Visit note: robot fish for schools

The customer makes teaching robots and sells them from a catalogue to schools and contest clubs. They want an untethered robot fish that swims with its tail, so that classes can program it in pools, tanks and now and then the sea. They expect to sell 120 a year.

What they need:
- Size at rest within 310 x 125 x 200 mm, for the storage box, and under 1.5 kg, so that a twelve-year-old can lift it out with one hand.
- Depth 60 m, IP68, water up to 35 °C.
- 1.5 hours of swimming on a charge, at 0.4 m/s or better.
- It steers, banks, and dives or climbs at 15 degrees or steeper. Nothing outside may cut or trap fingers.
- If power fails or water gets in, it must come up by itself.
- Pupils' programs need a wide forward picture that stays steady while it swims. They also need depth, underwater sound, and warning of a wall 20 cm ahead. It needs its own light.
- Programs load by Wi-Fi at the surface. Charging is by USB-C. Neither may need the hull opened, and wet fingers must be able to switch it off.
- Existing contest add-ons must fit: two M3 threads 10.5 mm apart on each cheek, up to 50 g dry and neutral in water. Their power and CAN come through a four-pole M12 socket to IEC 61076-2-101.
- The customer's own workshop changes worn batteries, and doesn't want to disturb the electronics to do it.

Money: 900 euros works cost for each fish, and no more than 15,000 euros for tooling altogether.

The customer has a general machine shop, a paint booth, 3D printers and an assembly room. Outside, they can call on the usual moulders, foundries, sheet-metal firms, platers, spring makers, gear cutters, rubber firms and circuit-board assemblers.

## Design

**What the water asks**

Sixty metres of water is 0.6 MPa on every dry wall. The second demand is quieter: the fish must weigh almost exactly what it displaces. A fish-shaped body some 200 mm long, 100 wide and 128 high encloses about 1.75 litres. If I seal that whole skin, the fish must weigh 1.75 kg before it sinks, which breaks the 1.5 kg limit. So the skin floods, and only compact cabins inside stay dry. The fairing then carries no pressure, and a 2.2 to 2.5 mm wall will do.

One cabin or several? With one, every battery change opens the electronics. I take three: camera, computer and main board in front, tail drive and trim behind, and the battery with its power board below. Each is tight by itself. Eight-pole M8 plugs and sockets, sealed into the walls, join them, two pairs between the main cabins and one down to the battery, so no lead is threaded through. Guide pins enter first, so the contacts never have to find each other.

**Walls at 120 a year**

Injection tools for three cabins and a fairing would use up the tooling money several times over, and cabins milled from solid would eat the works cost. I print cabins and fairing in PA12 powder, then machine the cabins' rims, ring seats and drive seats and impregnate them with epoxy. The front cabin's side wall is 4.7 mm thick over a free span of 36.5 mm: 0.49 x 0.6 x 36.5² / 4.7² gives about 18 MPa. The motion cabin's floor, 6 mm thick over 55 mm, sees more: 0.44 x 0.6 x 55² / 6², or 22 MPa. Sintered nylon breaks at some 45, but it will creep, so a long soak under pressure must prove it.

The covers are milled 6061 aluminium, because a ring needs a flat, stiff face. The rear cover is pocketed down to 2.5 mm. If I ignore its ribs and take a clamped field of 61 mm, the stress is 0.32 x 0.6 x 61² / 2.5², or about 115 MPa, against a yield of some 275. It also cools the image computer: 1 W through a 0.8 mm pad of 18 x 18 mm costs about 1 K. The covers' face rings are 1.5 mm cord in grooves 1.15 mm deep, a squeeze of 23 %. Water presses the covers on, so the M2 screws matter mainly at the surface and in handling.

The tooling money goes on the window. The camera has to stand well forward, or the hood's edge cuts into its picture, so the window is a deep cup, curved both ways. Milling one means polishing the inside by hand 120 times. A moulded polycarbonate one, 3 mm thick, comes out clear. The fin needs a mould too, but only for silicone poured cold.

**A tail in a 26 mm stern**

One tail both drives and steers, by beating about an offset centre. That saves a second drive. At 3 Hz and ±20 degrees the fin's edge, 89 mm behind the axis, sweeps 61 mm. Fish-like swimming at a Strouhal number of 0.3 then suggests 3 x 0.061 / 0.3 = 0.6 m/s.

The fin drags water with it, about 1.3 x 10⁻³ kg m². Reversing that at 124 rad/s² takes about 0.16 N m. The servo gives 0.2 N m rated and 0.6 peak. It must reach 377 degrees a second and can do 600.

I would like the servo straight on the shaft, but there are only 17.5 mm between the upper bush and the roof, and it is 27.5 mm tall. So it lies lengthwise and drives through two bought brass mitre gears, module 0.8 with 20 teeth. At 0.6 N m the teeth see roughly 110 MPa in bending, where brass yields at some 300. The shaft's gear sits on a shoulder, so nobody has to set the mesh.

A magnetic coupling would avoid a rubbing seal, but it needs two rotors and a can in that narrow stern. I use a 6 mm stainless shaft in a bronze bush, with two O-rings and grease between them. Water pushes the shaft inward with 0.6 x 28 = 17 N, which its hub takes on the bush's face.

The fin is silicone over a 0.08 mm spring-steel sheet, soft to fingers. It goes on with a push and a quarter turn. Its spring and sleeve sit behind the stern, at the cost of 8 mm of fin at the root. Inside the stern, the sleeve would need a slot 9.2 mm high, which lets in a small fingertip. As it is, only the bare 4 mm pin passes, through a slot of 4.8 mm. The pin stands on the floor of a blind hole in the shaft's hub, so a push on the fin can't drive its collar against the stern.

**Diving without more fins**

Side fins would dive well, but each is another wet shaft, and something for a pupil to snap off. A weight moved inside needs no seal. A brass slider of 33 x 26 x 16.7 mm weighs 110 g. A 17 mm crank moves it 15 mm each way along two 3 mm rods. With the buoyancy about 4 mm above the weight, tan a = 110 x 15 / (1200 x 4), or 19 degrees; if the fish comes out at 1350 g, it is 17. The whole bracket also swings ±20 degrees to bank the fish. Even with the fish on its side, the slider asks 1.08 N x 29 mm = 0.03 N m of a servo rated at 0.09.

Six blocks of rigid foam and two tungsten bars in the chin level the fish. Each fish is then set about 24 g light in a tank, with stainless plates under the belly worth 6 g each in water. They slide fore and aft on one bolt, and the denser sea calls for five more.

**A steady eye**

A tail-driven nose wags, by my estimate 14 degrees each way. Bolting the camera to a motor's shaft hangs its weight on tiny bearings. Instead it rides a curved aluminium rail, and a gimbal motor only pushes it through a fork. The rail allows ±20.5 degrees. Friction is about 0.2 N x 0.25 x 16 mm, under 1 mN m, against 10 rated at the motor. An infrared rangefinder and two 1 W lamps sit below the window, with a pressure sensor and a hydrophone in the floor.

**Switching, building and opening**

A shaft through the hull for the switch would be one more leak. A knob carries a magnet over a reed contact under the roof, and a transistor switches everything. A sealed USB-C socket sits in the flank.

Each cabin is filled and closed on the bench; the two main ones are tried by vacuum at a test plug, the battery cabin at its valve's hole. The battery cabin is screwed under the motion cabin, and the two main cabins are plugged together and tied with four screws. The last floats, switch seat and dorsal cover follow, then hood and chin from the front and belly from behind. For a new battery, the fin, charging cap, skids and belly come off and the battery cabin unplugs downward. The two main cabins stay shut, but it is a workshop job.

**Where it stands**

- Size: met, 273 x 110 x 175 mm with the fin straight, within 310 x 125 x 200.
- Mass: to be weighed. The budget is 1.2 kg, but I estimate that it may reach 1.35 kg with all its leads, still under the limit but without the lift bag. If it displaces only 1.2 kg, those 150 g sink it: its volume must be worked out, and up to 200 ml of foam added to leave it 24 g light.
- 60 m and IP68: to be tested in a pressure chamber. The bought USB-C and M12 sockets are IP68, which by itself doesn't promise 60 m. The other weak spot is the front wall, which bows away from the window; I estimate that 18 % of squeeze remains on its ring, and 11 % at the worst tolerances.
- 35 °C: to be tested. The camera has no path to the water as good as the computer's.
- Running time: to be tested. A new pack should give 11.1 Wh / 6.5 W = 1.7 hours, but one that has lost an eighth of its capacity falls short. The workshop must therefore change it once it holds under 6.5 x 1.5 = 9.75 Wh.
- 0.4 m/s, steering and banking: to be tested. Seal friction comes on top of the fin's torque.
- 15 degrees of dive: to be tested, since it hangs on those 4 mm. If the lift bag brings the fish to 1.5 kg, 110 x 15 / (1500 x 4) leaves 15.4 degrees. In the sea, five more plates some 50 mm below the centre add 30 x 50 / 1500 = 1 mm to the 4, which leaves about 12 degrees, a miss: that ballast must sit about level with the centre.
- Coming up by itself: to be tested for a power failure or a slow leak, missed for a fast one. Crept nylon in cold water may cost 11 of the 24 g at 60 m. The leak probes answer to 5 ml, which leaves 8 g; with the power off, more than 13 ml sinks it there. So the leak probes, on a small cell of their own, must fill a 300 ml bag from a gas cartridge, to lift more than the front cabin's whole inside (57 cm² x 4.4 cm, and 40 ml in the window, or 290 ml); the gas swells sevenfold on the way up, so the bag needs a relief valve. A drop weight for that would add over 300 g with its foam, and only 150 g are left under the 1.5 kg, or about 95 with the added foam and the sea's plates; the bag's own weight, and its room under the fairing, must still be checked.
- Fingers: open as to cutting, for there is no propeller and the fin is soft, but the trim plates are 0.5 mm steel with bare edges, and need a rubber rim at each end, as the skids leave only 0.5 mm beside them; to be tested as to trapping. The stern's slot is 4 + 2 x 0.4 = 4.8 mm high, under the 5 mm that I allow. Behind the stern, 15.2 - 13 = 2.2 mm stay free ahead of the sleeve and 23 - 13 = 10 mm ahead of the fin's root; neither gap closes as the tail swings, because the stern is round about the tail's axis. A test finger tries it all before small hands do.
- Picture: to be tested. Beyond the swimming yaw, the hood's edge enters the 150 degree view.
- Wall at 20 cm: to be tested, as water swallows infrared.
- Depth, sound and light: fitted; to be tested in water.
- Wi-Fi, USB-C and switching: met in layout, all with the hull shut; the sunk knob is to be tried with wet fingers.
- Add-ons: met, with M3 inserts 10.5 mm apart, on which 50 g hangs with only 0.5 N, and the M12 socket on the crown.
- Battery change: met for the main electronics, which stay shut; the power board lies open beside the pack, and the customer must be asked whether that will do. Bare, it could be shorted by a dropped screw, so the board assembler must give it an insulating silicone coat, which leaves only the contacts in its sockets free; the port above leaves no height for a lid.
- Sea and pool water: to be tested by a long soak, as steel screws can make scratched aluminium corrode.
- Cost: not costed, neither the 900 euros a fish nor the 15,000 for tooling; quotes must settle both. Printed nylon, one tail drive, bought servos and a single injection tool serve it. Trimming every fish in a tank works against it, and so does the lift bag.

**Still open**

Not yet drawn in the model that follows:
- Lift bag, with its cartridge, relief valve and cell: holds up release.
- The power board's silicone coat.
- The trim plates' rubber rims.
- A higher place for the sea's ballast: holds up the dive in the sea.
- More foam, if the fish's volume calls for it.

design.py (build123d, millimetres) builds the pieces and their assembly, and ends with product, the parts list, where each made piece names the folder of its shop programs. Its other words: bodies: what moves as one, the first standing still; joins: how the copies of a body hold; joints: a tree, each at 0 in the pose drawn; holds_by: the pair that keeps a setting, or hand, or load; stops: copies that meet at the end of a range; loops: pins that close a linkage; couples: gears, screws, belts and cables; followers: pushed along until they touch; springs: their two ends; cables: drawn only; order: each copy with the way it comes from, and how far; show: about six seconds of the product at work; comes_out: pulls right out; along: threaded on before the wire is fixed; yearly: how many are made in a year; spec: the ratings, loads, sizes and flows of such a product; drives: what moves each axis; tools: tool points with their payload; balances: it walks, flies, swims or balances. Part 1 of 4:

FILE: design.py
"""Educational robot fish: three sealed cabins under a flooded fairing, driven by one tail fin."""

import math
from bisect import bisect
from functools import cache
from itertools import accumulate

from build123d import *


# x runs to the nose, y to the fish's left, z up from the skids. Fairings, cabins and the brackets in
# them share the hull's origin; turned, flat and bought pieces stand on their own.

# ---------------------------------------------------------------- fairing
# Plan sections: z, half width, x of the rear, x of the front, fullness in front, fullness behind
HEAD_ROWS = [(12, 29, -30, 81, 3.4, 2.6), (16, 35, -45, 87, 3.4, 2.6), (23, 41.5, -60, 93, 3.3, 2.6),
             (32, 46, -72, 98.5, 3.1, 2.6), (45, 49, -82, 105, 3.1, 2.6), (60, 50, -88, 107.5, 3.1, 2.6),
             (75, 50, -90, 108, 3.1, 2.6), (91, 50, -90, 106.5, 3.2, 2.6), (105, 48, -88, 102.5, 3.2, 2.6),
             (117, 43, -83, 96, 3, 2.6), (127, 35, -74, 85, 2.7, 2.6), (134, 26, -62, 70, 2.5, 2.6),
             (138, 17, -45, 55, 2.3, 2.5), (140, 8, -15, 38, 2.2, 2.4)]
BELLY_ROWS = [(14.2, 35, -41, 110, 3, 2.6), (18, 40, -60, 110, 3, 2.6), (25, 45.5, -77, 110, 3, 2.5),
              (35, 50, -89, 110, 3, 2.3), (50, 51.5, -92, 110, 3, 2.1), (70, 51.5, -93, 110, 3, 2),
              (85, 51, -94, 110, 3, 2), (98, 48.5, -95, 110, 3, 2), (108, 43, -93.5, 110, 3, 2.05),
              (116, 36, -87.5, 110, 3, 2.05), (122, 29, -81, 110, 3, 2.05), (128, 14, -66, 110, 3, 2.1)]
DORSAL_ROWS = [(136, 17, -29, 54, 1.8, 4), (141, 16, -28, 36, 1.8, 4), (144, 14, -27.5, 27, 1.8, 4),
               (148, 9.5, -27, 19.5, 1.8, 3.5), (153, 5.2, -25.5, 13, 1.8, 3), (160, 3.2, -23.5, 5.5, 2, 2.5),
               (168, 2.3, -22.5, -0.5, 2, 2.5), (172, 1.8, -21.8, -4.2, 2, 2.5), (173.8, 1.3, -20.7, -8.5, 2, 2.5), (174.6, 0.7, -18.5, -13, 2, 2.5)]
HEAD_WIDEST, BELLY_WIDEST, DORSAL_WIDEST = 30, 15, -16
HEAD_WALL, BELLY_WALL = 2.2, 2.5
SEAM_Z, SEAM_GAP = 63, 0.3
HOOD_EDGE = [(77, 46, 87), (74, 46.5, 93), (68, 47, 98.5), (57, 47, 104.5), (44, 46, 109.5), (26, 44, 115),
             (10, 41, 119.5), (-8, 36, 125), (-21, 30, 129.5), (-30, 23.5, 133.5), (-34, 17.5, 136), (-29, 11, 138.5)]
HOOD_EDGE_LEAN = 40
CROWN_SLOT_W, CROWN_X, CAP_D, CAP_H, CAP_BORE, CAP_SEAT = 25, 61.5, 16, 13, 10.3, 14.5
SHOULDER_SLOTS = [[(-8.3, 23), (28, 24.8), (62, 25.3)], [(10.3, 32.7), (32, 33.8), (54.5, 34)]]
SHOULDER_SLOT_W, SHOULDER_RIBS = 3.2, (31, 50)
HOOD_SCREW, HOOD_BOSS_Z = (59.5, 30.5), 117
INDICATOR_Z, INDICATOR_W, INDICATOR_H = 105, 24, 2.6
LIGHT_GUIDE_Z, LIGHT_GUIDE_W, LIGHT_GUIDE_T = INDICATOR_Z - INDICATOR_H / 2, 21, 2  # the light guide lies on a shelf in the hood
CHEEK, CHEEK_ANGLE, CHEEK_Z = (85.4, 43.5), 23, (70.8, 81.3)
CHEEK_RECESS, CHEEK_DEPTH, INSERT_D, INSERT_SEAT = 0.9, 3.3, 4.8, 4.7
WINDOW_Z, WINDOW_W, WINDOW_H, WINDOW_R = 74, 61.6, 35.6, 15.5
NOSE_X, WINDOW_PLAN_R, WINDOW_SIDE_R = 108.5, 75, 110
LAMP_Y, LAMP_Z, BARREL_D, BARREL_H, LAMP_PORT_D = 27.5, 34.5, 13, 4.6, 9
RANGER_Z, SILL, SILL_D, SILL_HALF = 40.5, (96.8, 33.2), 6.4, 17.5
CHIN_PAD, CHIN_PAD_Z, CHIN_STUD = (87.2, 22.5), (15.5, 23.5), 81.5
CHIN_REAR, JAW_FRONT, CHIN_SCREW = 46.5, 79, (31, 49)
POD_X, POD_Z, POD_L, POD_H, POD_T, POD_SEAT_OPEN = 65, 50.5, 29.5, 24, 10.5, 25
POD_LUG_X, POD_LUG, POD_SCREW_OUT = 5, (12, 16, 7), 3.7
FLANK_RIBS, FLANK_RIB_Y, FLANK_RIB_END = range(42, 54, 2), 41.5, 55  # on the front cabin, behind each pod
PLATE_Y, PLATE_T, PLATE_BEND_R = 46.5, 2, 6
UPPER_SCREWS, LOWER_SCREWS = [(-1.5, 83), (6.5, 73), (13.5, 61)], [(19.7, 47.7), (22.5, 38)]
JAW_SCREWS, ARM_SEAT_Y = [(53, 32.6), (60.5, 32.6)], 49.5
TONGUE_Z = (66.3, 86.6)
ARM_EDGE = [(36, 12), (34.5, 21), (30.5, 36), (27.5, 49), (22.5, 60), (14.5, 73.5), (4.5, 86.5), (-9, 98), (-24, 107),
            (-41, 113.5), (-58, 119), (-72, 123), (-86, 127)]
STERN_CUT = [(-100, 104), (-90, 101.8), (-76, 97.6), (-53, 89.5), (-39, 83), (-32, 75), (-31.3, 67.5), (-35.4, 60.3),
             (-42.3, 55.3), (-56.5, 47.3), (-69, 39.8), (-82, 34), (-100, 29)]
STERN_WINDOWS = [[(-31, 102.2, 0.5), (-57, 102.2, 20), (-75, 106, 20), (-100, 112), (-100, 123), (-66, 114, 40)], [(-54, 99.2, 0.4), (-37.5, 93.8, 1.2), (-32.5, 100, 0.8)]]
HOOP_LAND_X, HOOP_LAND, HOOP_LAND_Z = -33.5, (40, 24), 115  # blunts the upper hoop's inner edge to 1 mm
PANEL = [(-43, 24.2, 8), (16.5, 24.2, 5), (16, 50, 7), (-42, 50, 10)]
PANEL_TONGUE, TONGUE_T = [(12, 35), (28.5, 35), (25.5, 50), (12, 50)], 1.4
SOLE_X, SOLE_HALF, SOLE_Z, ARM_BLEND = (-24, 12), 39.6, (16.2, 21), 1
SEAT_BACK, SEAT_GROOVES, SEAT_GROOVE = -34, (120.3, 125.7), (1.6, 2.4)
SKID_Y, SKID_W, SKID_TOP, SKID_EARS = 23, 14, 14.5, (-39.5, 56.5)
BELLY_STEP_X, BELLY_STEP_Z, SPACER_H, SKID_SCREW_Z = -26.5, 18, 6, 9
SPACER_Z = BELLY_STEP_Z - SPACER_H
DORSAL_FOOT_Z, DORSAL_SCREWS = 130, [(-20, 132.5), (-9, 132.5)]
BLEED_D, BLEED_Y = 3, 6
AERIAL, AERIAL_X, AERIAL_Z, AERIAL_PLAY = (15, 2.2, 24), -6, 131, 0.25  # it stands in the switch seat, and the dorsal cover lifts off it
KNOB_X, KNOB_Z, KNOB_D, KNOB_H, KNOB_POST_D, KNOB_TURN = -69, 112.3, 20, 8.5, 6.5, 120
MAGNET_R, MAGNET_ANGLE, MAGNET_D, MAGNET_H, POTTING = 6.7, -90, 4, 6, 0.3
LUG_R, LUG_D, LUG_ANGLE, LUG_PLAY = 7.2, 4.5, -30, 0.35  # the knob's stop
# Its detent at on and off is a ball in the cone of a drill's point, pressed with 1.8 N: 1 to 2 N of a fingertip roll the knob
BALL_D, BALL_R, BALL_ANGLE, KNOB_PAD_Z = 3, 6.7, 150, KNOB_Z - 0.4
DETENT_BORE, DETENT_FLANK, DETENT_WIRE, DETENT_SPRING_L = 3.2, 31, 0.3, 5
DIMPLE_DEEP = DETENT_BORE / 2 * math.tan(math.radians(DETENT_FLANK))
BALL_Z = KNOB_PAD_Z - DIMPLE_DEEP + BALL_D / 2 / math.cos(math.radians(DETENT_FLANK))
DETENT_SPRING_Z = BALL_Z + math.sqrt(BALL_D ** 2 - (BALL_D - 2 * DETENT_WIRE) ** 2) / 2

# ---------------------------------------------------------------- cabins
WALL, FLANGE_W, FLANGE_T, COVER_T = 3.5, 6.5, 6, 6
CORD, GROOVE_W, GROOVE_DEEP = 1.5, 2, 1.15  # face seals for 1.5 mm cord
FINE_DEEP, LEAD_IN, LEAD_IN_ANGLE = 0.75, 0.4, 30  # seats of 1 mm cord, and the mouth of each bore that a ring enters
LEAD_IN_DEEP = LEAD_IN / math.tan(math.radians(LEAD_IN_ANGLE))
SPIGOT_H, SPIGOT_W, SPIGOT_PLAY, SPIGOT_EDGE, SPIGOT_CORNER = 1.5, 1.5, 0.15, 0.4, 8  # centres a cover, and holds the cabin's rim against the water
JOINT_X = 27  # where the two covers meet
FRONT_RIM, MOTION_RIM = JOINT_X + COVER_T, JOINT_X - COVER_T
FRONT_HALF = [(29, 22), (37, 30), (37, 95), (19, 120)]
MOTION_HALF = [(29, 44), (36, 51), (36, 84), (30, 97), (16, 109)]
# Behind their flanges the cabins' flat walls are thickened outward, where the nylon costs no buoyancy.
FRONT_SKIN, FRONT_SOLE, HAUNCH = 1.2, 2, 5
MOTION_SKIN = [(37.5, 44, 3), (37.5, 84.3, 6), (31, 98, 6), (16.5, 109, 6)]
FRONT_FLOOR, FRONT_ROOF, MOTION_FLOOR, MOTION_ROOF = FRONT_HALF[0][1], FRONT_HALF[-1][1], MOTION_HALF[0][1], MOTION_HALF[-1][1]
FRONT_FACE, WINDOW_SEAT, SNOUT_FACE, MOTION_FLOOR_T = 80, 87, 88, 6
FRONT_INSIDE, SNOUT_ROOM, SNOUT_INSIDE = FRONT_FACE - WALL, 15.2, 81
SNOUT_HALF = SNOUT_ROOM + WALL
# The two small panes are plugs in milled pockets: the water presses each on to its ledge, and a ring seals round its neck.
PANE_T, PANE_NECK, PANE_R, PANE_TRAP = 3.6, 1.6, 3, 0.4
INFRARED_PANE, INDICATOR_PANE, INDICATOR_FACE, LIGHT_PIPE = (34, 14), (22, 8.5), 86, (16, 2.5)
WINDOW_WALL, WINDOW_FLANGE = 3, 5.4
WINDOW_CORD, WINDOW_GROOVE_W, WINDOW_GROOVE_DEEP = 1.8, 2.4, 1.3  # a thicker cord follows the window's seat as the water bows it
LINTEL_DEEP, LINTEL_TOP = 10, 92  # a rib from haunch to haunch holds the seat above the window against its flange
SCREW_OUT, SCREW_PITCH, TIE_Y, TIE_Z = 3, 27, 39.7, (57.5, 79)
# Two pins lead each cabin on to the next; then the plugs' shrouds centre on the sockets, and only then do the contacts meet.
GUIDE_PIN, GUIDE_PIN_OUT, GUIDE_HOLE, COVER_GUIDE, CASE_GUIDE = (3, 10), 5.5, 3.2, (39.2, 62.2), (-8, 33.8)
PORT_Y, PORT_Z, PORT_D, PORT_BORE, COLLAR_D, COLLAR_H = 13, 97, 11, 7, 13.5, 1.1
PORT_DEEP, PORT_BOSS_D, PORT_NOSE, PORT_TAIL, PORT_RINGS, PORT_SOCKET_END = 4.8, 15, 3.6, 5.8, (1.9, -3.6), 6.2
TEST_PLUG_Z, TEST_HEAD, TEST_SEAT = 100, (7.5, 2.5), 5.5
PIVOT_SEAT = (2.98, 4.5)
FLOOR_PORT = (-37, 19)
CASE_X, CASE_Y, CASE_Z, CASE_STEP_Z, CASE_WALL_X = (-50, 8.5), 31, 18, 22, -26.5
CASE_COVER_T, CASE_FLANGE_T = 3, 5.3
CASE_RIM = MOTION_FLOOR - CASE_COVER_T
CASE_SCREWS = [(11.5, 14), (-53, 11), (-51.3, 28)]
CASE_TIES, CASE_SCREW_Z = [(3, 34), (-19.5, 34)], CASE_RIM - CASE_FLANGE_T
CASE_GUIDE_END = CASE_RIM + GUIDE_PIN[1] + 0.5
USB_X, USB_Z, USB_SEAT_Y, USB_SCREW = -34.5, 32, 35, 8.6
USB_RUN, USB_BODY, USB_FLANGE_T, USB_RING, USB_TAB = 5.8, 5.8, 1.5, 2.5, 13.5
VALVE_X, VALVE_Z, VALVE_SEAT, VALVE_BOSS_D = -52, 30.2, 7.5, 10.5
PACK, PACK_LEAD_Y, PACK_LEAD_END = (29.6, 53, 16.3), -11, 22
PACK_X, PACK_TOP = (CASE_WALL_X + 1 + CASE_X[1] - WALL) / 2, CASE_Z + WALL + PACK[2]
PLUG_NOTCH_W, PLUG_NOTCH_Z, PLUG_NOTCH_RAMP, DRAIN_D = 12, 31.5, 8.5, 2.5  # in the wall between the bays, which props the floor against the cover
POWER_BOARD_X, POWER_BOARD_Z, POWER_BOARD_HOLE = -37, 29.5, 21.5
SLEEVE_X, SLEEVE_Y, SLEEVE_L, SLEEVE_THREAD, SLEEVE_HEX, RING_SEAT_D = 45.5, (-11, 0, 11), 8, 5, 5.5, 8.5
SLEEVE_D, SLEEVE_CORE = 6, 5
SLEEVE_PAD_Z, SOCKET_Z, SOCKET_BOSS_D, SOCKET_SEAT = 112.5, 126, 20, 15.7
PRESSURE_X, PRESSURE_Z, PRESSURE_D, PRESSURE_SCREW = 74, 14, 13, 14
MIKE_X, MIKE_Z, MIKE_SCREW, MIKE_BOSS_Z, MIKE_SEAT = 53, FRONT_FLOOR - FRONT_SOLE, 9.5, 15, 7.3
MAIN_BOARD_X, MAIN_BOARD_Z, MAIN_BOARD_HOLES = 43, 60, (29, 25)
INDICATOR_BOARD_X, INDICATOR_SCREW = 74, (12.5, 101)
BOARD_T, RANGER_EAR, RANGER_EAR_T, RANGER_BACK, RANGER_WAY = 1.6, 18.5, 1.5, 72, (30.3, 9.2)
COMPUTER, COMPUTER_Z, COMPUTER_SCREW, COMPUTER_THREAD, HEAT_PAD = (38, 26), 52, 16, 4, (18, 18, 1)
PROBE_W, PROBE_T, PROBE_L, SHORT_PROBE_L = 5, 0.4, 80, 44
SEAT_SCREWS, SEAT_POST_Z, SEAT_POST_D = [(-27.5, 0), (-9, 0)], 115.5, 7.5
# The reed lies lengthwise under the roof. On: the magnet stands over its end, 2.7 mT along it.
# Off: the magnet is 17 mm away and abreast of its middle, under 0.2 mT wherever it lies in its nest.
REED_SIZE = (14, 3, 2.5)
REED_AT = (KNOB_X + MAGNET_R * math.cos(math.radians(MAGNET_ANGLE + KNOB_TURN)), -MAGNET_R - 3)

# ---------------------------------------------------------------- buoyancy
# The two weights and the floats level the fish. Each fish is set in the tank to about 24 g light by the trim plates under its belly:
# 6 g a plate in water, five more for the sea, and slid along their slot for pitch. At 60 m, with crept nylon and in cold water,
# it loses 11 g of that; the leak probes answer to 5 ml, while it still floats.
BROW_WEIGHT, BROW_WEIGHT_AT, JAW_WEIGHT, JAW_WEIGHT_AT = (8, 44, 7), (96.3, 0, 47.4), (6, 24, 6), (91.8, 0, 28.5)
KEEL_X, KEEL_Z, TRIM_PLATE, TRIM_SLOT, TRIM_PLATES = -3, 12.5, (60, 31, 0.5), 36, 2
PEG_D, PEG_GRIP = 4, 0.3
KEEL_FLOAT_T, KEEL_FLOAT_X, KEEL_FLOAT_PEGS = 15, 11, [(-22, 26), (22, 26)]
FLANK_FLOAT_T, FLANK_FLOAT_PEGS = 6, [(-22, 67), (-4, 67)]
STERN_FLOAT_T, STERN_FLOAT_PEGS, BACK_FLOAT_T = 15, [(-62, -12), (-62, 12)], 19
SADDLE_FLOAT_T, SADDLE_FLOAT_X, SADDLE_FLOAT_Z = 12, 14, MOTION_ROOF + FLANGE_W

# ---------------------------------------------------------------- tail drive
TAIL_X, FIN_Z, TAIL_RANGE, STERN_R, SHOULDER_X = -76, 73, 50, 13, -42
SERVO_Z = 90.5
MODULE, TEETH, GEAR_FACE, GEAR_FRONT, GEAR_BACK = 0.8, 20, 3.5, 6, 14
SHAFT_D, HUB_D, HUB_H, PIN_D, SHAFT_FOOT = 6, 10, 9, 4, 13
BUSH_D, BUSH_H, STERN_BORE, LOWER_BUSH_H, BUSH_SCREW_Z = 9.5, 10.5, 11.5, 12, 62
BUSH_SEAT, BUSH_RING, BUSH_COLLAR_Z = BUSH_D + 0.05, 2.7, 83
TAIL_SERVO_X, TAIL_SERVO_EAR, TAIL_SERVO_HOLES = TAIL_X + GEAR_BACK + 0.5, 7, (-8.5, 19.5)
TAIL_SERVO_PADS, SERVO_PAD_D, SERVO_PILOT_DEEP = [(-y, SERVO_Z) for y in TAIL_SERVO_HOLES], 4.5, 5.2
EAR_CUP_D, EAR_CUP_H = 11.3, 2  # a bored half cup takes the ear next to the servo's output
FIN_ROOT, BAYONET = 23, 28.3  # behind the tail axis
FIN_SLOT = 4.8  # height of the stern's slot: it clears the bare pin, and is too low for a fingertip
FIN_EDGE = [(23.5, 16), (25, 22), (28.5, 28), (33.5, 33.5), (41.5, 40), (51, 46), (61, 48.3), (71, 46.8), (80, 39.5), (86, 26), (88.8, 10)]
FIN_SHEET_T = 0.08
MOULD_PINS, MOULD_PIN_D = [(-65, 12), (-53, 28)], 1.5  # pins of the mould hold the sheet in the middle

# ---------------------------------------------------------------- trim unit
ROLL_RANGE, HORN_X, HORN_TOP, HORN_HOLE = 20, -11, 4.5, 7
TRIM_SERVO_EAR, TRIM_SERVO_HOLES = 4, (-8, 19.5)
MOUNT_X, MOUNT_T, MOUNT_SCREW = HORN_X - HORN_TOP - TRIM_SERVO_EAR - 1.5, 2, 25
DECK_Z, POSTS, POST_T, BEAM_W = (77, 80), (-41, 16), 3, 7.5
CRANK_AT, CRANK_Z, CRANK_R, CRANK_RANGE = (-2.5, -6), 74.2, 17, 62
SLIDER_X, SLIDER_L, SLIDER_W, SLIDER_Z, SLIDER_PIN = -12.5, 26, 33, (52.8, 69.5), (-22.5, 6.5)
ROD_D, ROD_Y, ROD_Z = 3, 11, 62
CRANK_PIN = (CRANK_AT[0], CRANK_AT[1] + CRANK_R)
LINK_L, LINK_Z = math.dist(CRANK_PIN, SLIDER_PIN), SLIDER_Z[1] + 0.2
TRAY_X, TRAY_Z, TRAY_T, TRAY_WALL, TRAY_FOOT, TRAY_PLAY = 5.5, 87.2, 1, 1.2, 1.5, 0.4
INLINE_PLUG, INLINE_WAIST, INLINE_FRONT, INLINE_PITCH = (6.6, 4.2, 12), 5.4, 9.5, 8

# ---------------------------------------------------------------- camera stabiliser
YAW_X, YAW_RANGE, RAIL_R, RAIL_W, RAIL_PLAY = 48, 20.5, 16.2, 8.4, 0.1  # the camera's weight stands within the rail's width
RAIL_Z = (57, 60 - RAIL_PLAY)
RAIL_SCREWS, RAIL_SEAT, RAIL_ARM, RAIL_NOTCH, RAIL_FOOT = [(26.5, 48), (26.5, 53.5)], 71.5, (23.8, 29.2), 2.6, (2.5, 45.3)
BLOCK_Z, BLOCK_SCREWS, FORK_PIN_R, FORK_PIN_D = (54.5, 60), [(8.2, 3.6), (21.8, 7.2)], 23, 3
CAMERA_X, CAMERA_SIZE, CAMERA_HOLES, PLATFORM_LUG = 72, 22, (7, 8.5), (13.8, 65.5)
LENS_X = 103.5  # 2 behind the pane: at the swimming yaw of 14 degrees the hood's edge stays outside the lens's 150
MOTOR_X, MOTOR_Z, MOTOR_H, MOTOR_D, MOTOR_HOLES, FORK_RANGE = 57, 36, 13, 23, (6, 3.5), 32.5
MOTOR_SEAT_X, MOTOR_SEAT_SCREW = 49, (16, 30)

# Thread-forming screws 2.2 (ISO 7049) in plastics; M2 in metal, and in inserts wherever a cabin is opened for service
PILOT, CLEAR, HEAD_ROOM, HEAD_BORE, HEAD_DEEP = 1.7, 2.5, 4.8, 4.5, 2
PILOT_CORE = 1.4  # pilots that place the tail's gears are sintered small, and drilled to size in a jig
INSERT_HOLE, INSERT_DEEP = 3, 5.5

ADD, CUT, KEEP = Mode.ADD, Mode.SUBTRACT, Mode.INTERSECT
FAR = 200


# ================================================================ sketches and features
def outline(points, radius=0):
    """A polygon with round corners; a corner's third number is its own radius."""
    edges, ends = [], []
    for a, b, c in zip([points[-1], *points], points, [*points[1:], points[0]]):
        r, corner = b[2] if len(b) > 2 else radius, Vector(*b[:2])
        u, v = (Vector(*a[:2]) - corner).normalized(), (Vector(*c[:2]) - corner).normalized()
        half = math.radians(u.get_angle(v)) / 2
        ends.append((corner + u * (r / math.tan(half)), corner + v * (r / math.tan(half))))
        if r:
            edges.append(Edge.make_three_point_arc(ends[-1][0], corner + (u + v).normalized() * (r / math.sin(half) - r), ends[-1][1]))
    edges += [Edge.make_line(a[1], b[0]) for a, b in zip(ends, [*ends[1:], ends[0]]) if (a[1] - b[0]).length > 1e-6]
    return Face(Wire(edges))


def curved(points, corners):
    """A smooth line through points, closed by straight lines through corners."""
    rest = [points[-1], *corners, points[0]]
    return Face(Wire([Edge.make_spline([Vector(*p) for p in points]), *(Edge.make_line(a, b) for a, b in zip(rest, rest[1:]))]))


def oblong(u, v, w, h, r=0):
    return outline([(u - w / 2, v - h / 2), (u + w / 2, v - h / 2), (u + w / 2, v + h / 2), (u - w / 2, v + h / 2)], r)


def slot(a, b, w):
    turn = math.degrees(math.atan2(b[1] - a[1], b[0] - a[0]))
    return oblong(0, 0, math.dist(a, b) + w, w, w / 2).moved(Location(((a[0] + b[0]) / 2, (a[1] + b[1]) / 2, 0), turn))


def both(half):
    """The points and their mirror images across the first coordinate."""
    return [*half, *((-p[0], *p[1:]) for p in reversed(half))]


def abreast(half):
    """The points and their mirror images across the second coordinate."""
    return [*half, *((p[0], -p[1], *p[2:]) for p in reversed(half))]


def grown(points, by):
    """An anticlockwise polygon with every side moved outward."""
    out = []
    for a, b, c in zip([points[-1], *points], points, [*points[1:], points[0]]):
        m, n = (Vector(q[1] - p[1], p[0] - q[0]).normalized() for p, q in ((a, b), (b, c)))
        shift = (m + n) * (by / (1 + m.dot(n)))
        out.append((b[0] + shift.X, b[1] + shift.Y, *(max(r + by, 0.5) for r in b[2:])))
    return out


def spaced(points, pitch):
    """A place at each corner, and evenly between them."""
    return [(a[0] + (b[0] - a[0]) * k / n, a[1] + (b[1] - a[1]) * k / n)
            for a, b in zip(points, [*points[1:], points[0]]) for n in [math.ceil(math.dist(a, b) / pitch)] for k in range(n)]


def hexagon(flats):
    return outline([polar(flats / math.sqrt(3), 60 * k) for k in range(6)])


def polar(r, angle):
    return r * math.cos(math.radians(angle)), r * math.sin(math.radians(angle))


def sheet_at(axis, where):
    """The sketch plane across an axis: (y, z) across X, (x, z) across Y, (x, y) across Z."""
    return {"X": Plane.YZ.offset(where), "Y": Plane.XZ.offset(-where), "Z": Plane.XY.offset(where)}[axis]


WAY = {"X": Vector(1, 0, 0), "Y": Vector(0, 1, 0), "Z": Vector(0, 0, 1)}


def prism(faces, axis, start, end, mode=ADD):
    """Extrudes one sketch or several from start to end along an axis."""
    faces = faces if isinstance(faces, list) else [faces]
    add([Solid.extrude(sheet_at(axis, start) * face, WAY[axis] * (end - start)) for face in faces], mode=mode)


def rounds(places, d, axis, start, end, mode=ADD):
    """A boss at each place."""
    prism([Face(Wire.make_circle(d / 2, Plane((u, v, 0)))) for u, v in places], axis, start, end, mode)


def holes(places, d, axis, start, end):
    rounds(places, d, axis, start, end, CUT)


def spun(profile):
    """The solid of a profile (radius, z) about Z."""
    return Solid.revolve(Plane.XZ * outline(profile), 360, Axis.Z)


def lead_in(places, d, axis, mouth, way):
    """The cone at the mouth of each bore, which runs on in the direction way (1 or -1) along the axis."""
    cone = spun([(0, 0), (d / 2 + LEAD_IN, 0), (d / 2, LEAD_IN_DEEP), (0, LEAD_IN_DEEP)])
    add([seated(sheet_at(axis, mouth).from_local_coords(Vector(*p)), WAY[axis] * way) * cone for p in places], mode=CUT)


def seated(point, way=(0, 0, 1), x=None):
    """The place whose Z points along way."""
    return Plane(point, x_dir=x, z_dir=way).location


def plan_section(z, w, rear, front, n_front, n_rear, widest):
    """A level section of two superelliptic halves, which meet at x = widest."""
    edges = []
    for reach, n in ((front - widest, n_front), (rear - widest, n_rear)):
        turns = [k * math.pi / 400 for k in range(401)]
        fine = [Vector(widest + reach * (math.sin(t) ** (2 / n) if 0 < k < 400 else 0), w * math.copysign(abs(math.cos(t)) ** (2 / n), math.cos(t)), z) for k, t in enumerate(turns)]
        run = [0, *accumulate(((b - a).X / reach) ** 2 + ((b - a).Y / w) ** 2 for a, b in zip(fine, fine[1:]))]
        run = [0, *accumulate(math.sqrt(b - a) for a, b in zip(run, run[1:]))]
        spots = [(bisect(run, s := run[-1] * k / 12) - 1, s) for k in range(1, 12)]
        points = [fine[0], *(fine[i] + (fine[i + 1] - fine[i]) * ((s - run[i]) / (run[i + 1] - run[i])) for i, s in spots), fine[-1]]
        edges.append(Edge.make_spline(points, [Vector(way * reach * run[-1] / 12, 0, 0) for way in (1, -1)], parameters=list(range(13)), scale=False))
    return Wire(edges)


def even(rows, count):
    """Rows at even steps, on curves that pass through the given ones and never overshoot them."""
    steps = [math.hypot(b[0] - a[0], b[1] - a[1], (b[2] - a[2]) / 3, (b[3] - a[3]) / 3) for a, b in zip(rows, rows[1:])]
    rates = [[(v - u) / h for u, v in zip(a, b)] for a, b, h in zip(rows, rows[1:], steps)]
    slopes = [rates[0], *([2 * p * q / (p + q) if p * q > 0 else 0 for p, q in zip(a, b)] for a, b in zip(rates, rates[1:])), rates[-1]]
    for i in range(count):
        s, k = i * sum(steps) / (count - 1), 0
        while k < len(steps) - 1 and s > steps[k]:
            s, k = s - steps[k], k + 1
        t, h = s / steps[k], steps[k]
        yield [(1 + 2 * t) * (1 - t) ** 2 * a + t * (1 - t) ** 2 * h * p + t * t * (3 - 2 * t) * b + t * t * (t - 1) * h * q
               for a, b, p, q in zip(rows[k], rows[k + 1], slopes[k], slopes[k + 1])]


def lofted(rows, widest, wall=0, count=16):
    """A smooth solid through plan sections; with wall, the same shape smaller by that much on every side."""
    low, high, wide, rear, front = rows[0][0], rows[-1][0], max(r[1] for r in rows), min(r[2] for r in rows), max(r[3] for r in rows)
    return Solid.make_loft([plan_section(z + wall * (low + high - 2 * z) / (high - low), w - wall * w / wide, a + wall * (a - widest) / (rear - widest),
                                         b - wall * (b - widest) / (front - widest), m, n, widest) for z, w, a, b, m, n in even(rows, count)])


@cache
def head(wall=0):
    return lofted(HEAD_ROWS, HEAD_WIDEST, wall)


@cache
def belly(wall=0):
    return lofted(BELLY_ROWS, BELLY_WIDEST, wall)


def pair(shape):
    """A shape and its image on the fish's other side."""
    return [shape, shape.mirror(Plane.XZ)]


def window_outline(by=0, z=WINDOW_Z):
    return oblong(0, z, WINDOW_W + 2 * by, WINDOW_H + 2 * by, WINDOW_R + by)


def pane_outline(size, by=0, z=0):
    return oblong(0, z, size[0] + 2 * by, size[1] + 2 * by, PANE_R + by)


def cheek_plane(depth, z=0, side=1):
    """The plane of the cheek's add-on face, so far under the hood's skin; its X points up."""
    out = Vector(math.sin(math.radians(CHEEK_ANGLE)), side * math.cos(math.radians(CHEEK_ANGLE)), 0)
    return Plane(Vector(CHEEK[0], side * CHEEK[1], z) - out * depth, x_dir=(0, 0, 1), z_dir=out)


FRONT_SECTION, MOTION_SECTION = both(FRONT_HALF), both(MOTION_HALF)
FRONT_SCREWS = spaced(grown(FRONT_SECTION, SCREW_OUT), SCREW_PITCH)
MOTION_SCREWS = spaced(grown(MOTION_SECTION, SCREW_OUT), SCREW_PITCH)
COVER_GUIDES, CASE_GUIDES, COMPUTER_SCREWS = both([COVER_GUIDE]), abreast([CASE_GUIDE]), both([(COMPUTER_SCREW, COMPUTER_Z)])
PANES = [(INFRARED_PANE, RANGER_Z, SNOUT_FACE), (INDICATOR_PANE, INDICATOR_Z, INDICATOR_FACE)]
TIES, PORTS, LAMPS = both([(TIE_Y, z) for z in TIE_Z]), both([(PORT_Y, PORT_Z)]), both([(LAMP_Y, LAMP_Z)])
WINDOW_SCREWS = both(abreast([(10, WINDOW_H / 2 + 2.8), (WINDOW_W / 2 - WINDOW_R + polar(WINDOW_R + 2.8, 27)[0], WINDOW_H / 2 - WINDOW_R + polar(WINDOW_R + 2.8, 27)[1])]))
WINDOW_PILOTS = [(y, WINDOW_Z + z) for y, z in WINDOW_SCREWS]
CASE_PLAN = [(CASE_X[0], -CASE_Y, 8), (CASE_X[1], -CASE_Y, 4.5), (CASE_X[1], CASE_Y, 4.5), (CASE_X[0], CASE_Y, 8)]
MAIN_BOARD_SCREWS = [(y, MAIN_BOARD_Z + z) for y, z in both(abreast([MAIN_BOARD_HOLES]))]
PLATE_INSIDE = PLATE_Y - PLATE_T
POD_SCREWS = abreast([(POD_X + POD_LUG_X, PLATE_INSIDE + POD_SCREW_OUT)])
TAB_AT = cheek_plane(CHEEK_DEPTH).origin
TAB_L = (PLATE_Y - TAB_AT.Y) / math.sin(math.radians(CHEEK_ANGLE))  # from the plate's corner to the inserts
TAB_X = TAB_AT.X - polar(TAB_L, CHEEK_ANGLE)[0]


# ================================================================ fairing
def shoulder_slot(line, w):
    sides = [Edge.make_three_point_arc(*((x, y + side * w / 2) for x, y in line)) for side in (1, -1)]
    return Face(Wire([*sides, *(Edge.make_line(sides[0] @ t, sides[1] @ t) for t in (0, 1))]))


@cache
def make_hood():
    lean = Plane((0, 0, 0), x_dir=(1, 0, 0), z_dir=(0, *polar(-1, HOOD_EDGE_LEAN)))
    edge = [tuple(lean.to_local_coords(Vector(p)))[:2] for p in HOOD_EDGE]
    flank = curved(edge, [(edge[-1][0], FAR), (-FAR, FAR), (-FAR, -FAR), (edge[0][0], -FAR)])
    with BuildPart() as room:
        add(head(HEAD_WALL))
        rounds(abreast([HOOD_SCREW]), 7.5, "Z", HOOD_BOSS_Z, FAR, CUT)
        prism(oblong(0, LIGHT_GUIDE_Z - 1, LIGHT_GUIDE_W, 2), "X", INDICATOR_FACE + 5, FAR, CUT)
        add(pair(Solid.extrude(cheek_plane(CHEEK_DEPTH) * slot((CHEEK_Z[0], 0), (CHEEK_Z[1], 0), 9.5), cheek_plane(0).z_dir * 5)), mode=CUT)
    with BuildPart() as vents:
        prism([shoulder_slot(line, SHOULDER_SLOT_W) for line in SHOULDER_SLOTS], "Z", HOOD_BOSS_Z, FAR)
        ribs = [Solid.make_box(1.6, FAR, FAR, Plane((x - 0.8, 0, 0))) & head(1) for x in SHOULDER_RIBS]
        add([s for rib in ribs for s in rib.solids()], mode=CUT)
    with BuildPart() as hood:
        add(head())
        add(room.part, mode=CUT)
        prism(outline([(-FAR, 0), (FAR, 0), (FAR, SEAM_Z + SEAM_GAP), (HOOD_EDGE[0][0], SEAM_Z + SEAM_GAP, 2), (HOOD_EDGE[0][0], 70), (-FAR, 70)]), "Y", -FAR, FAR, CUT)
        prism(oblong(CROWN_X + CROWN_SLOT_W / 2 - FAR / 2 - 1, 0, FAR, CROWN_SLOT_W, 12), "Z", 125, FAR, CUT)
        for cutter in pair(Solid.extrude(lean.offset(-FAR) * flank, lean.z_dir * 2 * FAR) & Solid.make_box(2 * FAR, FAR, FAR, Plane((-FAR, 0, 0)))):
            add(cutter, mode=CUT)
        prism([window_outline(0.4), oblong(0, INDICATOR_Z, INDICATOR_W, INDICATOR_H, 1.2)], "X", WINDOW_SEAT, FAR, CUT)
        add(pair(vents.part), mode=CUT)
        add(pair(Solid.extrude(cheek_plane(CHEEK_RECESS) * slot((CHEEK_Z[0], 0), (CHEEK_Z[1], 0), 8.4), cheek_plane(0).z_dir * 5)), mode=CUT)
        add([Solid.make_cylinder(INSERT_SEAT / 2, 8, cheek_plane(6, z, side)) for z in CHEEK_Z for side in (1, -1)], mode=CUT)
        holes(abreast([HOOD_SCREW]), CLEAR, "Z", HOOD_BOSS_Z, FAR)
        holes(abreast([HOOD_SCREW]), 4.5, "Z", HOOD_BOSS_Z + 4, FAR)
    return hood.part


@cache
def make_chin():
    jaw = both([(30, 12.3), (PLATE_INSIDE, 25.5), (PLATE_INSIDE, SEAM_Z)])
    lamps = [seated((0, y, z), (1, 0, 0), (0, 0, -1)) for y, z in LAMPS]
    with BuildPart() as bezels:
        add([lamp * spun([(0, JAW_FRONT - 1.5), (16, JAW_FRONT - 1.5), (11.4, 87, 8), (12.2, 106), (0, 106)]) for lamp in lamps])
        for side in (1, -1):
            split(bisect_by=Plane((96, side * LAMP_Y, LAMP_Z), z_dir=(1, side * 0.52, -0.4)), keep=Keep.BOTTOM)
        fillet([e for rim in bezels.faces().filter_by(GeomType.PLANE).sort_by(Axis.X)[-2:] for e in rim.edges()], 1.2)
    with BuildPart() as cheeks:
        prism(outline(jaw), "X", CHIN_REAR, JAW_FRONT)
        chamfer([e for e in cheeks.edges().group_by(Axis.X)[-1] if 13 < e.center().Z < 25], 2)
    with BuildPart() as room:
        add(head(HEAD_WALL))
        prism(oblong(0, 0, 2 * FAR, FAR), "Z", 0, 58, CUT)
        prism(oblong(0, 0, FAR, 2 * FAR), "X", -FAR, JAW_FRONT + 1, CUT)
    with BuildPart() as chin:
        add(head())
        prism(oblong((JAW_FRONT - 2.5 + FAR) / 2, 0, FAR - JAW_FRONT + 2.5, FAR), "Z", 0, SEAM_Z, KEEP)
        add(pair(Solid.extrude(sheet_at("X", JAW_FRONT - 0.5) * outline([(20.5, 0), (FAR, 0), (FAR, 41), (LAMP_Y + 6, 41), (22, 24)]), (FAR, 0, 0))), mode=CUT)
        add(cheeks.part)
        add(bezels.part)
        # the pad round the pressure unit with its two studs, and the infrared port with its round sill
        prism(outline(abreast([(*CHIN_PAD, 1), (JAW_FRONT - 2, CHIN_PAD[1])])), "Z", *CHIN_PAD_Z)
        rounds(abreast([(CHIN_STUD, CHIN_PAD[1])]), 3, "Z", *CHIN_PAD_Z)
        add(Solid.make_loft([(sheet_at("X", x) * outline(both(half), 1)).outer_wire() for x, half in
                             ((SNOUT_FACE, [(13.5, 36.5), (15, 45.5)]), (97, [(13.7, 36.3), (16, 45.5)]), (100, [(14, 31.5), (17, 45.5)]), (108, [(14, 27), (19, 46)]))], ruled=True), mode=CUT)
        rounds([SILL], SILL_D, "Y", -SILL_HALF, SILL_HALF)
        for side in (1, -1):  # the pods' seats, open to the seam where the skin over them would run out thin
            prism(oblong(POD_X, POD_Z, POD_L + 0.5, POD_H + 0.5, 5.2), "Y", side * PLATE_INSIDE, side * FAR, CUT)
            prism(oblong(POD_X, SEAM_Z, POD_SEAT_OPEN, 4), "Y", side * PLATE_INSIDE, side * FAR, CUT)
        # room for the front cabin, which the chin slides over from the front
        add(room.part, mode=CUT)
        prism(outline(grown(both([(30, 12.3), (PLATE_INSIDE, 25.5), (PLATE_INSIDE, 70)]), -HEAD_WALL)), "X", 0, JAW_FRONT - 4, CUT)
        prism(outline(grown(FRONT_SECTION, 0.5)), "X", 0, FRONT_FACE + 0.5, CUT)
        prism(oblong(0, 23, 39, 62), "X", 0, 85.5, CUT)
        prism(oblong(0, 37.5, 2 * SNOUT_HALF + 1, 32), "X", 0, SNOUT_FACE + 0.5, CUT)
        prism(oblong(0, 0, 61.5, 60), "X", 0, SKID_EARS[1] + 6, CUT)
        prism(window_outline(WINDOW_FLANGE + 0.5), "X", 0, WINDOW_SEAT + 5.3, CUT)
        for side in (1, -1):  # the room for each of the rangefinder's bosses opens into the lamp's
            prism(slot((side * RANGER_EAR, RANGER_Z), (side * LAMP_Y, LAMP_Z), 7.5), "X", 0, FRONT_FACE + BARREL_H + 0.4, CUT)
        holes(LAMPS, BARREL_D + 0.6, "X", 0, FRONT_FACE + BARREL_H + 0.4)
        rounds(both([CHIN_SCREW]), 7, "X", FRONT_FACE, FRONT_FACE + 1)
        for side in (1, -1):
            prism(slot(*JAW_SCREWS, 7), "Y", side * (PLATE_INSIDE - 5.5), side * (PLATE_INSIDE - 1))
            holes(JAW_SCREWS, 3, "Y", side * (PLATE_INSIDE - 6), side * FAR)
            prism(oblong(POD_X + POD_LUG_X, POD_Z, *POD_LUG[:2], 1), "Y", side * (PLATE_INSIDE - 1), side * (PLATE_INSIDE + POD_LUG[2]))
            holes([(POD_X - 6, POD_Z + k * 6.3) for k in (1, -1)], BLEED_D, "Y", side * 40, side * FAR)  # flood the pod
        holes(POD_SCREWS, PILOT, "Z", POD_Z - POD_H / 2, POD_Z)
        for (deep, wide, high), (x, y, z) in ((BROW_WEIGHT, BROW_WEIGHT_AT), (JAW_WEIGHT, JAW_WEIGHT_AT)):
            prism(oblong(y, z + high / 2, wide + 0.3, high + 0.3), "X", FRONT_FACE, x + deep / 2, CUT)
        # window with its centre notch, lamp recesses, scoops and screw wells
        prism(window_outline(0.4), "X", WINDOW_SEAT, FAR, CUT)
        prism(outline([(0, 52.8), (2, 57), (-2, 57)]), "X", 105.3, FAR, CUT)
        add([lamp * spun([(0, 83), (5.4, 83), (5.4, 86.2), (7.2, 86.2), (7.2, 89.3), (8.6, 89.8), (9, 92), (10.2, 93), (10.8, 110), (0, 110)]) for lamp in lamps], mode=CUT)
        add(pair(Solid.make_loft([(sheet_at("Y", y) * outline(points, 1.2)).outer_wire() for y, points in
                                  ((37.8, [(81.5, 44.5), (90, 44.5), (93, 55), (81.5, 55)]), (48, [(81.5, 43), (100, 43), (104, 57), (81.5, 57)]))])), mode=CUT)
        holes(both([CHIN_SCREW]), CLEAR, "X", 0, FAR)
        holes(both([CHIN_SCREW]), HEAD_ROOM, "X", FRONT_FACE + 4, FAR)
    return chin.part


@cache
def make_left_pod():
    """Lies on z = 0, with y pointing down the cheek; it fits over the chin's lug, and is screwed from below."""
    length, height, deep = POD_LUG
    front, screw = POD_LUG_X + length / 2 + 0.15, [(POD_LUG_X, POD_SCREW_OUT)]
    with BuildPart() as pod:
        prism(oblong(0, 0, POD_L, POD_H, 5), "Z", 0, POD_T)
        fillet(pod.edges().group_by(Axis.Z)[-1], 2.2)
        prism(outline([(-POD_L, -1), (POD_L / 2 + 1.3, -1), (POD_L / 2 - 2.4, POD_T + 0.2, 1.5), (0, POD_T + 0.2, 6), (-POD_L, -0.5)]), "Y", -FAR, FAR, KEEP)
        prism(outline([(2 - POD_L / 2, -1), (front, -1), (front, deep + 0.3), (-1.5, deep + 0.3), (2 - POD_L / 2, 3.5)]), "Y", -height / 2 - 0.15, height / 2 + 0.15, CUT)
        holes(screw, CLEAR, "Y", 0, FAR)
        holes(screw, HEAD_BORE, "Y", POD_H / 2 - HEAD_DEEP, FAR)
    return pod.part


@cache
def make_right_pod():
    with BuildPart() as pod:
        add(make_left_pod().mirror(Plane.XZ))
    return pod.part


@cache
def make_belly():
    ears, raised = abreast([(SKID_EARS[0], SKID_Y)]), BELLY_STEP_Z
    step = lambda x, up: outline([(-FAR, 0), (x, 0), (x, SKID_TOP + up), (x - 5, raised + up), (-FAR, raised + up)])
    with BuildPart() as room:
        add(belly(BELLY_WALL))
        prism(step(BELLY_STEP_X + 0.5, 2.3), "Y", -FAR, FAR, CUT)
        prism(oblong(-20, 0, 100, 20), "Z", 124, FAR)
        for side in (1, -1):
            prism([slot(a, b, 9) for a, b in zip(UPPER_SCREWS, UPPER_SCREWS[1:])], "Y", side * PLATE_Y, side * FAR, CUT)
            prism(oblong(26, 43, 19, 18), "Y", side * (PLATE_Y + TONGUE_T), side * FAR, CUT)
        rounds(ears, 7, "Z", 0, CASE_STEP_Z - 0.5, CUT)
    with BuildPart() as shell:
        add(belly())
        prism(curved(ARM_EDGE, [(-86, FAR), (FAR, FAR), (FAR, 12)]), "Y", -FAR, FAR, CUT)
        fillet(shell.faces().filter_by(GeomType.EXTRUSION).edges().filter_by(GeomType.LINE, reverse=True), ARM_BLEND)
        prism(outline(abreast([(SOLE_X[1], SOLE_HALF), (SOLE_X[0], SOLE_HALF - 0.8)]), 3), "Z", *SOLE_Z)
        add(room.part, mode=CUT)
        prism([curved(STERN_CUT, []), *map(outline, STERN_WINDOWS), outline(PANEL)], "Y", -FAR, FAR, CUT)
        prism(Face(Wire.make_ellipse(*HOOP_LAND, Plane((HOOP_LAND_X, 0, 0)))), "Z", HOOP_LAND_Z, FAR, CUT)
        prism(outline(grown(FRONT_SECTION, FLANGE_W + 0.6)), "X", JOINT_X - 0.6, FAR, CUT)
        prism(oblong(0, 0, 66, 40), "X", JOINT_X - 0.6, FAR, CUT)
        prism(oblong(0, 0, 2 * FAR, FAR), "Z", 0, SKID_TOP, CUT)
        prism(step(BELLY_STEP_X, 0), "Y", -FAR, FAR, CUT)
        prism(oblong(KEEL_X, 0, 40, 22, 4), "Z", KEEL_Z, SKID_TOP + 1)  # seat of the trim plates
        prism(hexagon(5.7).moved(Pos(KEEL_X, 0)), "Z", SKID_TOP, CASE_Z, CUT)
        holes([(KEEL_X, 0)], 3.3, "Z", 0, CASE_Z)
        for side in (1, -1):
            prism([slot(a, b, 6) for a, b in zip(UPPER_SCREWS, UPPER_SCREWS[1:])], "Y", side * ARM_SEAT_Y, side * FAR, CUT)
            holes(LOWER_SCREWS, 5, "Y", side * ARM_SEAT_Y, side * FAR)
            prism(outline(grown(PANEL_TONGUE, 0.3), 1), "Y", side * 40, side * (PLATE_Y + TONGUE_T), CUT)
        holes(UPPER_SCREWS + LOWER_SCREWS, CLEAR, "Y", -FAR, FAR)
        holes(ears, INSERT_HOLE, "Z", 0, CASE_STEP_Z)
        holes([(-45, 0), (22, 0)], 6, "Z", 0, CASE_STEP_Z)  # drains
    return shell.part


@cache
def make_left_panel(port=True):
    """Fills the belly's opening from inside; its tongue is clamped under the arm's two lower screws."""
    with BuildPart() as rim:
        add(belly(BELLY_WALL + 0.1))
        prism(outline(grown(PANEL, 2)), "Y", 20, FAR, KEEP)
        prism(oblong(26, 43, 19.6, 18.6), "Y", 0, FAR, CUT)
    with BuildPart() as panel:
        add(belly(0.5))
        prism(outline(grown(PANEL, -0.3)), "Y", 20, FAR, KEEP)
        add(rim.part)
        add(belly(4.2), mode=CUT)
        prism(outline(PANEL_TONGUE, 1), "Y", PLATE_Y, PLATE_Y + TONGUE_T)
        prism(oblong(25, 43, 22, 22), "Y", 0, PLATE_Y, CUT)
        holes(LOWER_SCREWS, CLEAR, "Y", 0, FAR)
        if port:
            prism(oblong(USB_X - 2, USB_Z + 1, 30, 13, 3), "Y", 0, FAR, CUT)  # for the charging plug and a fingertip
    return panel.part


@cache
def make_right_panel():
    with BuildPart() as panel:
        add(make_left_panel(False).mirror(Plane.XZ))
    return panel.part


def aerial_plan(by):
    return oblong(AERIAL_X, 0, AERIAL[0] + 2 * by, AERIAL[1] + 2 * by)


@cache
def make_dorsal_cover():
    w = CROWN_SLOT_W - 0.6
    with BuildPart() as cover:
        add(head())
        prism(oblong(9.5, 0, 75, w + 4), "Z", DORSAL_FOOT_Z, 139, KEEP)
        add(lofted(DORSAL_ROWS, DORSAL_WIDEST, count=24))
        prism(outline(abreast([(47, w / 2, 2), (-28.2, w / 2, 5)])), "Z", DORSAL_FOOT_Z, FAR, KEEP)
        prism(oblong(9.5, 0, 71, w - 4, 2), "Z", 0, 136, CUT)
        prism(aerial_plan(AERIAL_PLAY), "Z", 0, AERIAL_Z + AERIAL[2] + AERIAL_PLAY, CUT)  # aerial pocket and its lead-in
        add(Solid.make_loft([(sheet_at("Z", z) * aerial_plan(by)).outer_wire() for z, by in ((136, 1.2), (137.5, AERIAL_PLAY))], ruled=True), mode=CUT)
        holes(both([(BLEED_Y, 134.3)]), BLEED_D, "X", 44, FAR)  # let the air out
        holes(DORSAL_SCREWS, CLEAR, "Y", -FAR, FAR)
    return cover.part


DIMPLES = [(KNOB_X + x, y) for x, y in (polar(BALL_R, BALL_ANGLE + turn) for turn in (0, KNOB_TURN))]
DETENT_DEEP = DETENT_SPRING_Z + DETENT_SPRING_L - KNOB_Z

@cache
def make_switch_seat():
    half, spread = LUG_D / 2 + LUG_PLAY, KNOB_TURN / 2 - math.degrees(LUG_PLAY / LUG_R)
    with BuildPart() as seat:
        prism(outline([(-77, 104.5), (-24.5, 104.5), (-24.5, DORSAL_FOOT_Z), (SEAT_BACK, DORSAL_FOOT_Z), (SEAT_BACK, 116, 1.5), (-57, 111.5), (-77, 111.5)]), "Y", -20, 20)
        prism([oblong(SEAT_BACK, z, *SEAT_GROOVE, 0.5) for z in SEAT_GROOVES], "Y", -FAR, FAR, CUT)
        prism(outline(abreast([(-24.5, 20), (-64, 20), (-77, 12.5)]), 1), "Z", 0, FAR, KEEP)
        prism(outline(abreast([(-48, 19), (-54, 27), (-60, 27), (-77, 16.5)]), 1), "Z", 99.5, 107.5)
        prism(oblong(-14, 0, 23, 29, 1), "Z", MOTION_ROOF, DORSAL_FOOT_Z)
        prism(oblong(-22, 0, 8, 37), "Z", 117, 120)
        prism(oblong(-14.5, 0, 20, CROWN_SLOT_W - 5, 2), "Z", DORSAL_FOOT_Z, 135.7)
        rounds([(KNOB_X, 0)], KNOB_D - 2, "Z", 109, KNOB_PAD_Z)
        rounds([(KNOB_X, 0)], KNOB_POST_D, "Z", 111, KNOB_Z + 6.4)
        add(motion_hull(), mode=CUT)
        prism(oblong(-14.5, 0, 34, 24, 2), "Z", 0, DORSAL_FOOT_Z - 2, CUT)
        rounds(SEAT_SCREWS, SEAT_POST_D, "Z", SEAT_POST_Z, DORSAL_FOOT_Z)
        holes(SEAT_SCREWS, CLEAR, "Z", 0, FAR)
        holes(SEAT_SCREWS, HEAD_ROOM, "Z", SEAT_POST_Z + 4, FAR)
        for side in (1, -1):
            holes(DORSAL_SCREWS, PILOT, "Y", side * 3.6, side * FAR)
        prism(aerial_plan(AERIAL_PLAY), "Z", AERIAL_Z, FAR, CUT)
        # groove for the knob's retaining pin, the track of its stop lug, and the detent's dimples
        add(Pos(KNOB_X, 0, KNOB_Z) * spun([(2, 3.1), (4, 3.1), (4, 5.4), (2, 5.4)]), mode=CUT)
        with BuildSketch(Plane((KNOB_X, 0, KNOB_Z))) as track:
            SlotArc(Edge.make_three_point_arc(*(polar(LUG_R, LUG_ANGLE + KNOB_TURN / 2 + k * spread) for k in (-1, 0, 1))), 2 * half)
        extrude(track.sketch, -5, mode=CUT)
        add([Pos(*at, KNOB_PAD_Z) * spun([(0, -DIMPLE_DEEP), (DETENT_BORE / 2, 0), (0, 0)]) for at in DIMPLES], mode=CUT)
    return seat.part


@cache
def make_power_knob():
    with BuildPart() as knob:
        add(spun([(0, 0), (KNOB_D / 2, 0), (KNOB_D / 2, KNOB_H - 2), (KNOB_D / 2 - 2.5, KNOB_H), (0, KNOB_H)]))
        holes([polar(KNOB_D / 2 + 1.2, 60 * k) for k in range(6)], 6.5, "Z", 0, KNOB_H)
        holes([(0, 0)], KNOB_POST_D + 0.3, "Z", 0, 6.8)
        holes([polar(MAGNET_R, MAGNET_ANGLE)], MAGNET_D + 0.1, "Z", 0, POTTING + MAGNET_H)
        add(Pos(*polar(BALL_R, BALL_ANGLE)) * spun([(0, 0), (DETENT_BORE / 2, 0), (DETENT_BORE / 2, DETENT_DEEP), (0, DETENT_DEEP + DIMPLE_DEEP)]), mode=CUT)
        rounds([polar(LUG_R, LUG_ANGLE)], LUG_D, "Z", -2.8, 1)
        holes([(0, 4.25)], 2.05, "Y", 0, FAR)
    return knob.part


@cache
def make_detent_spring():
    with BuildPart() as spring:
        rounds([(0, 0)], BALL_D, "Z", 0, DETENT_SPRING_L)
        holes([(0, 0)], BALL_D - 2 * DETENT_WIRE, "Z", 0, DETENT_SPRING_L)
    return spring.part


@cache
def make_crown_cap():
    """Sealing cap of the add-on socket, M12 x 1 (IEC 61076-2-101); its ring seals finger-tight."""
    r = CAP_D / 2
    with BuildPart() as cap:
        add(spun([(CAP_SEAT / 2, 0), (r, 0), (r, CAP_H - 2.8, 2), (4.5, CAP_H, 1), (0, CAP_H), (0, CAP_BORE), (6, CAP_BORE), (6, FINE_DEEP), (CAP_SEAT / 2, FINE_DEEP)]))
    return cap.part


UPPER_PLATE = [(-8.5, TONGUE_Z[1], 1), (2, 70, 5), (11.5, 55.3, 1), (36.4, 55.3, 1), (39, 57.4, 1), (39, 60, 0.8), (47.2, 60, 0.5), (47.2, 64.2, 0.8), (56, TONGUE_Z[0], 10)]
UPPER_SLOTS = [((13, 78), (57.5, 78), 6.3), ((19.5, 66.6), (38, 66.6), 6.3)]
TAB_OVER, TAB_HOLE = 4.3, 5


@cache
def make_left_plate():
    """Upper side plate; its tab turns in under the hood."""
    inner, c, s = PLATE_BEND_R, *polar(1, CHEEK_ANGLE)
    tip = (TAB_X + (TAB_L + TAB_OVER) * c, PLATE_Y - (TAB_L + TAB_OVER) * s)
    knee = TAB_X - PLATE_T * math.tan(math.radians(CHEEK_ANGLE / 2))
    with BuildPart() as plate:
        prism(outline([(-20, PLATE_INSIDE), (knee, PLATE_INSIDE, inner), (tip[0] - PLATE_T * s, tip[1] - PLATE_T * c), tip, (TAB_X, PLATE_Y, inner + PLATE_T), (-20, PLATE_Y)]), "Z", 0, FAR)
        prism(outline([*UPPER_PLATE, (FAR, TONGUE_Z[0]), (FAR, TONGUE_Z[1])]), "Y", 0, FAR, KEEP)
        prism([slot(*s) for s in UPPER_SLOTS], "Y", 0, FAR, CUT)
        holes(UPPER_SCREWS, 2, "Y", 0, FAR)  # M2
        add([Solid.make_cylinder(TAB_HOLE / 2, 8, cheek_plane(8, z)) for z in CHEEK_Z], mode=CUT)
    return plate.part


@cache
def make_right_plate():
    with BuildPart() as plate:
        add(make_left_plate().mirror(Plane.XZ))
    return plate.part


@cache
def make_lower_plate():
    with BuildPart() as plate:
        prism(outline([(15, 51.5, 1), (18, 34, 1), (30, 34, 2), (34, 30, 3), (65, 29.2, 3.2), (65, 36, 3.2), (52.5, 36, 1), (50.5, 38.3, 1.5), (42, 39.5, 2), (30.5, 51.5, 1.5)]), "Z", 0, PLATE_T)
        prism([slot((37.5, 34.6), (46.5, 34.4), 4), slot((26.5, 42.6), (32, 42.6), 4)], "Z", 0, PLATE_T, CUT)
        holes(LOWER_SCREWS, 2, "Z", 0, PLATE_T)  # M2
        holes(JAW_SCREWS, 2.4, "Z", 0, PLATE_T)
    return plate.part


@cache
def make_cheek_insert():
    """M3 socket for add-ons; its flange holds the side plate to the hood, and its knurl bites into the hood."""
    top = PLATE_T + CHEEK_DEPTH - CHEEK_RECESS
    with BuildPart() as insert:
        add(spun([(1.5, -0.8), (3.1, -0.8), (3.1, 0), (INSERT_D / 2, 0), (INSERT_D / 2, top - 0.3), (INSERT_D / 2 - 0.3, top), (1.5, top)]))
    return insert.part


SKID_SIDE = [(-33.5, SKID_TOP), (-33.5, 4.5), (-29, 0, 4), (-17, 0, 14), (-7, 4.2, 16), (13, 4, 70), (39, 0, 25), (52.5, 0, 1), (52.5, SKID_TOP)]
EAR_D, EAR_Z = 9, 2


@cache
def make_skid():
    ears = [(x, 0) for x in SKID_EARS]
    with BuildPart() as skid:
        prism(outline(SKID_SIDE), "Y", -SKID_W / 2, SKID_W / 2)
        prism(oblong((SKID_SIDE[0][0] + SKID_SIDE[-1][0]) / 2, 0, SKID_SIDE[-1][0] - SKID_SIDE[0][0], SKID_W, 1.5), "Z", 0, SKID_TOP, KEEP)
        prism(slot(ears[0], (-30, 0), EAR_D), "Z", EAR_Z, SPACER_Z)
        prism(slot(ears[1], (48, 0), EAR_D), "Z", EAR_Z, SKID_TOP)
        holes(ears, CLEAR, "Z", 0, SKID_TOP)
        holes(ears, 5, "Z", 0, SKID_SCREW_Z)
    return skid.part


@cache
def make_skid_spacer():
    with BuildPart() as spacer:
        add(spun([(CLEAR / 2, 0), (EAR_D / 2, 0), (EAR_D / 2, SPACER_H), (CLEAR / 2, SPACER_H)]))
    return spacer.part


def stern_plan(by):
    """The motion cabin from above: it tapers to a round stern."""
    y, r, wide = MOTION_HALF[1][0], STERN_R, 50
    taper = math.atan2(y, SHOULDER_X - TAIL_X) - math.asin(r / math.hypot(y, SHOULDER_X - TAIL_X))
    shoulder = SHOULDER_X + (wide - y) / math.tan(taper)
    return outline(grown([(MOTION_RIM + 20, -wide), (MOTION_RIM + 20, wide), (shoulder, wide), (TAIL_X - r / math.sin(taper), 0, r), (shoulder, -wide)], by))


def motion_hull():
    with BuildPart() as hull:
        prism(outline(both(MOTION_SKIN)), "X", -FAR, MOTION_RIM - FLANGE_T)
        prism(stern_plan(0), "Z", 0, FAR, KEEP)
    return hull.part


# ================================================================ buoyancy
# The floats are rigid closed-cell foam (PMI, 110 kg/m3), pushed on to pegs and shut in by the fairing
def cut_float(face, pegs, thick, bore=PEG_D - PEG_GRIP):
    with BuildPart() as block:
        prism(face, "Z", 0, thick)
        holes(pegs, bore, "Z", 0, thick)
    return block.part
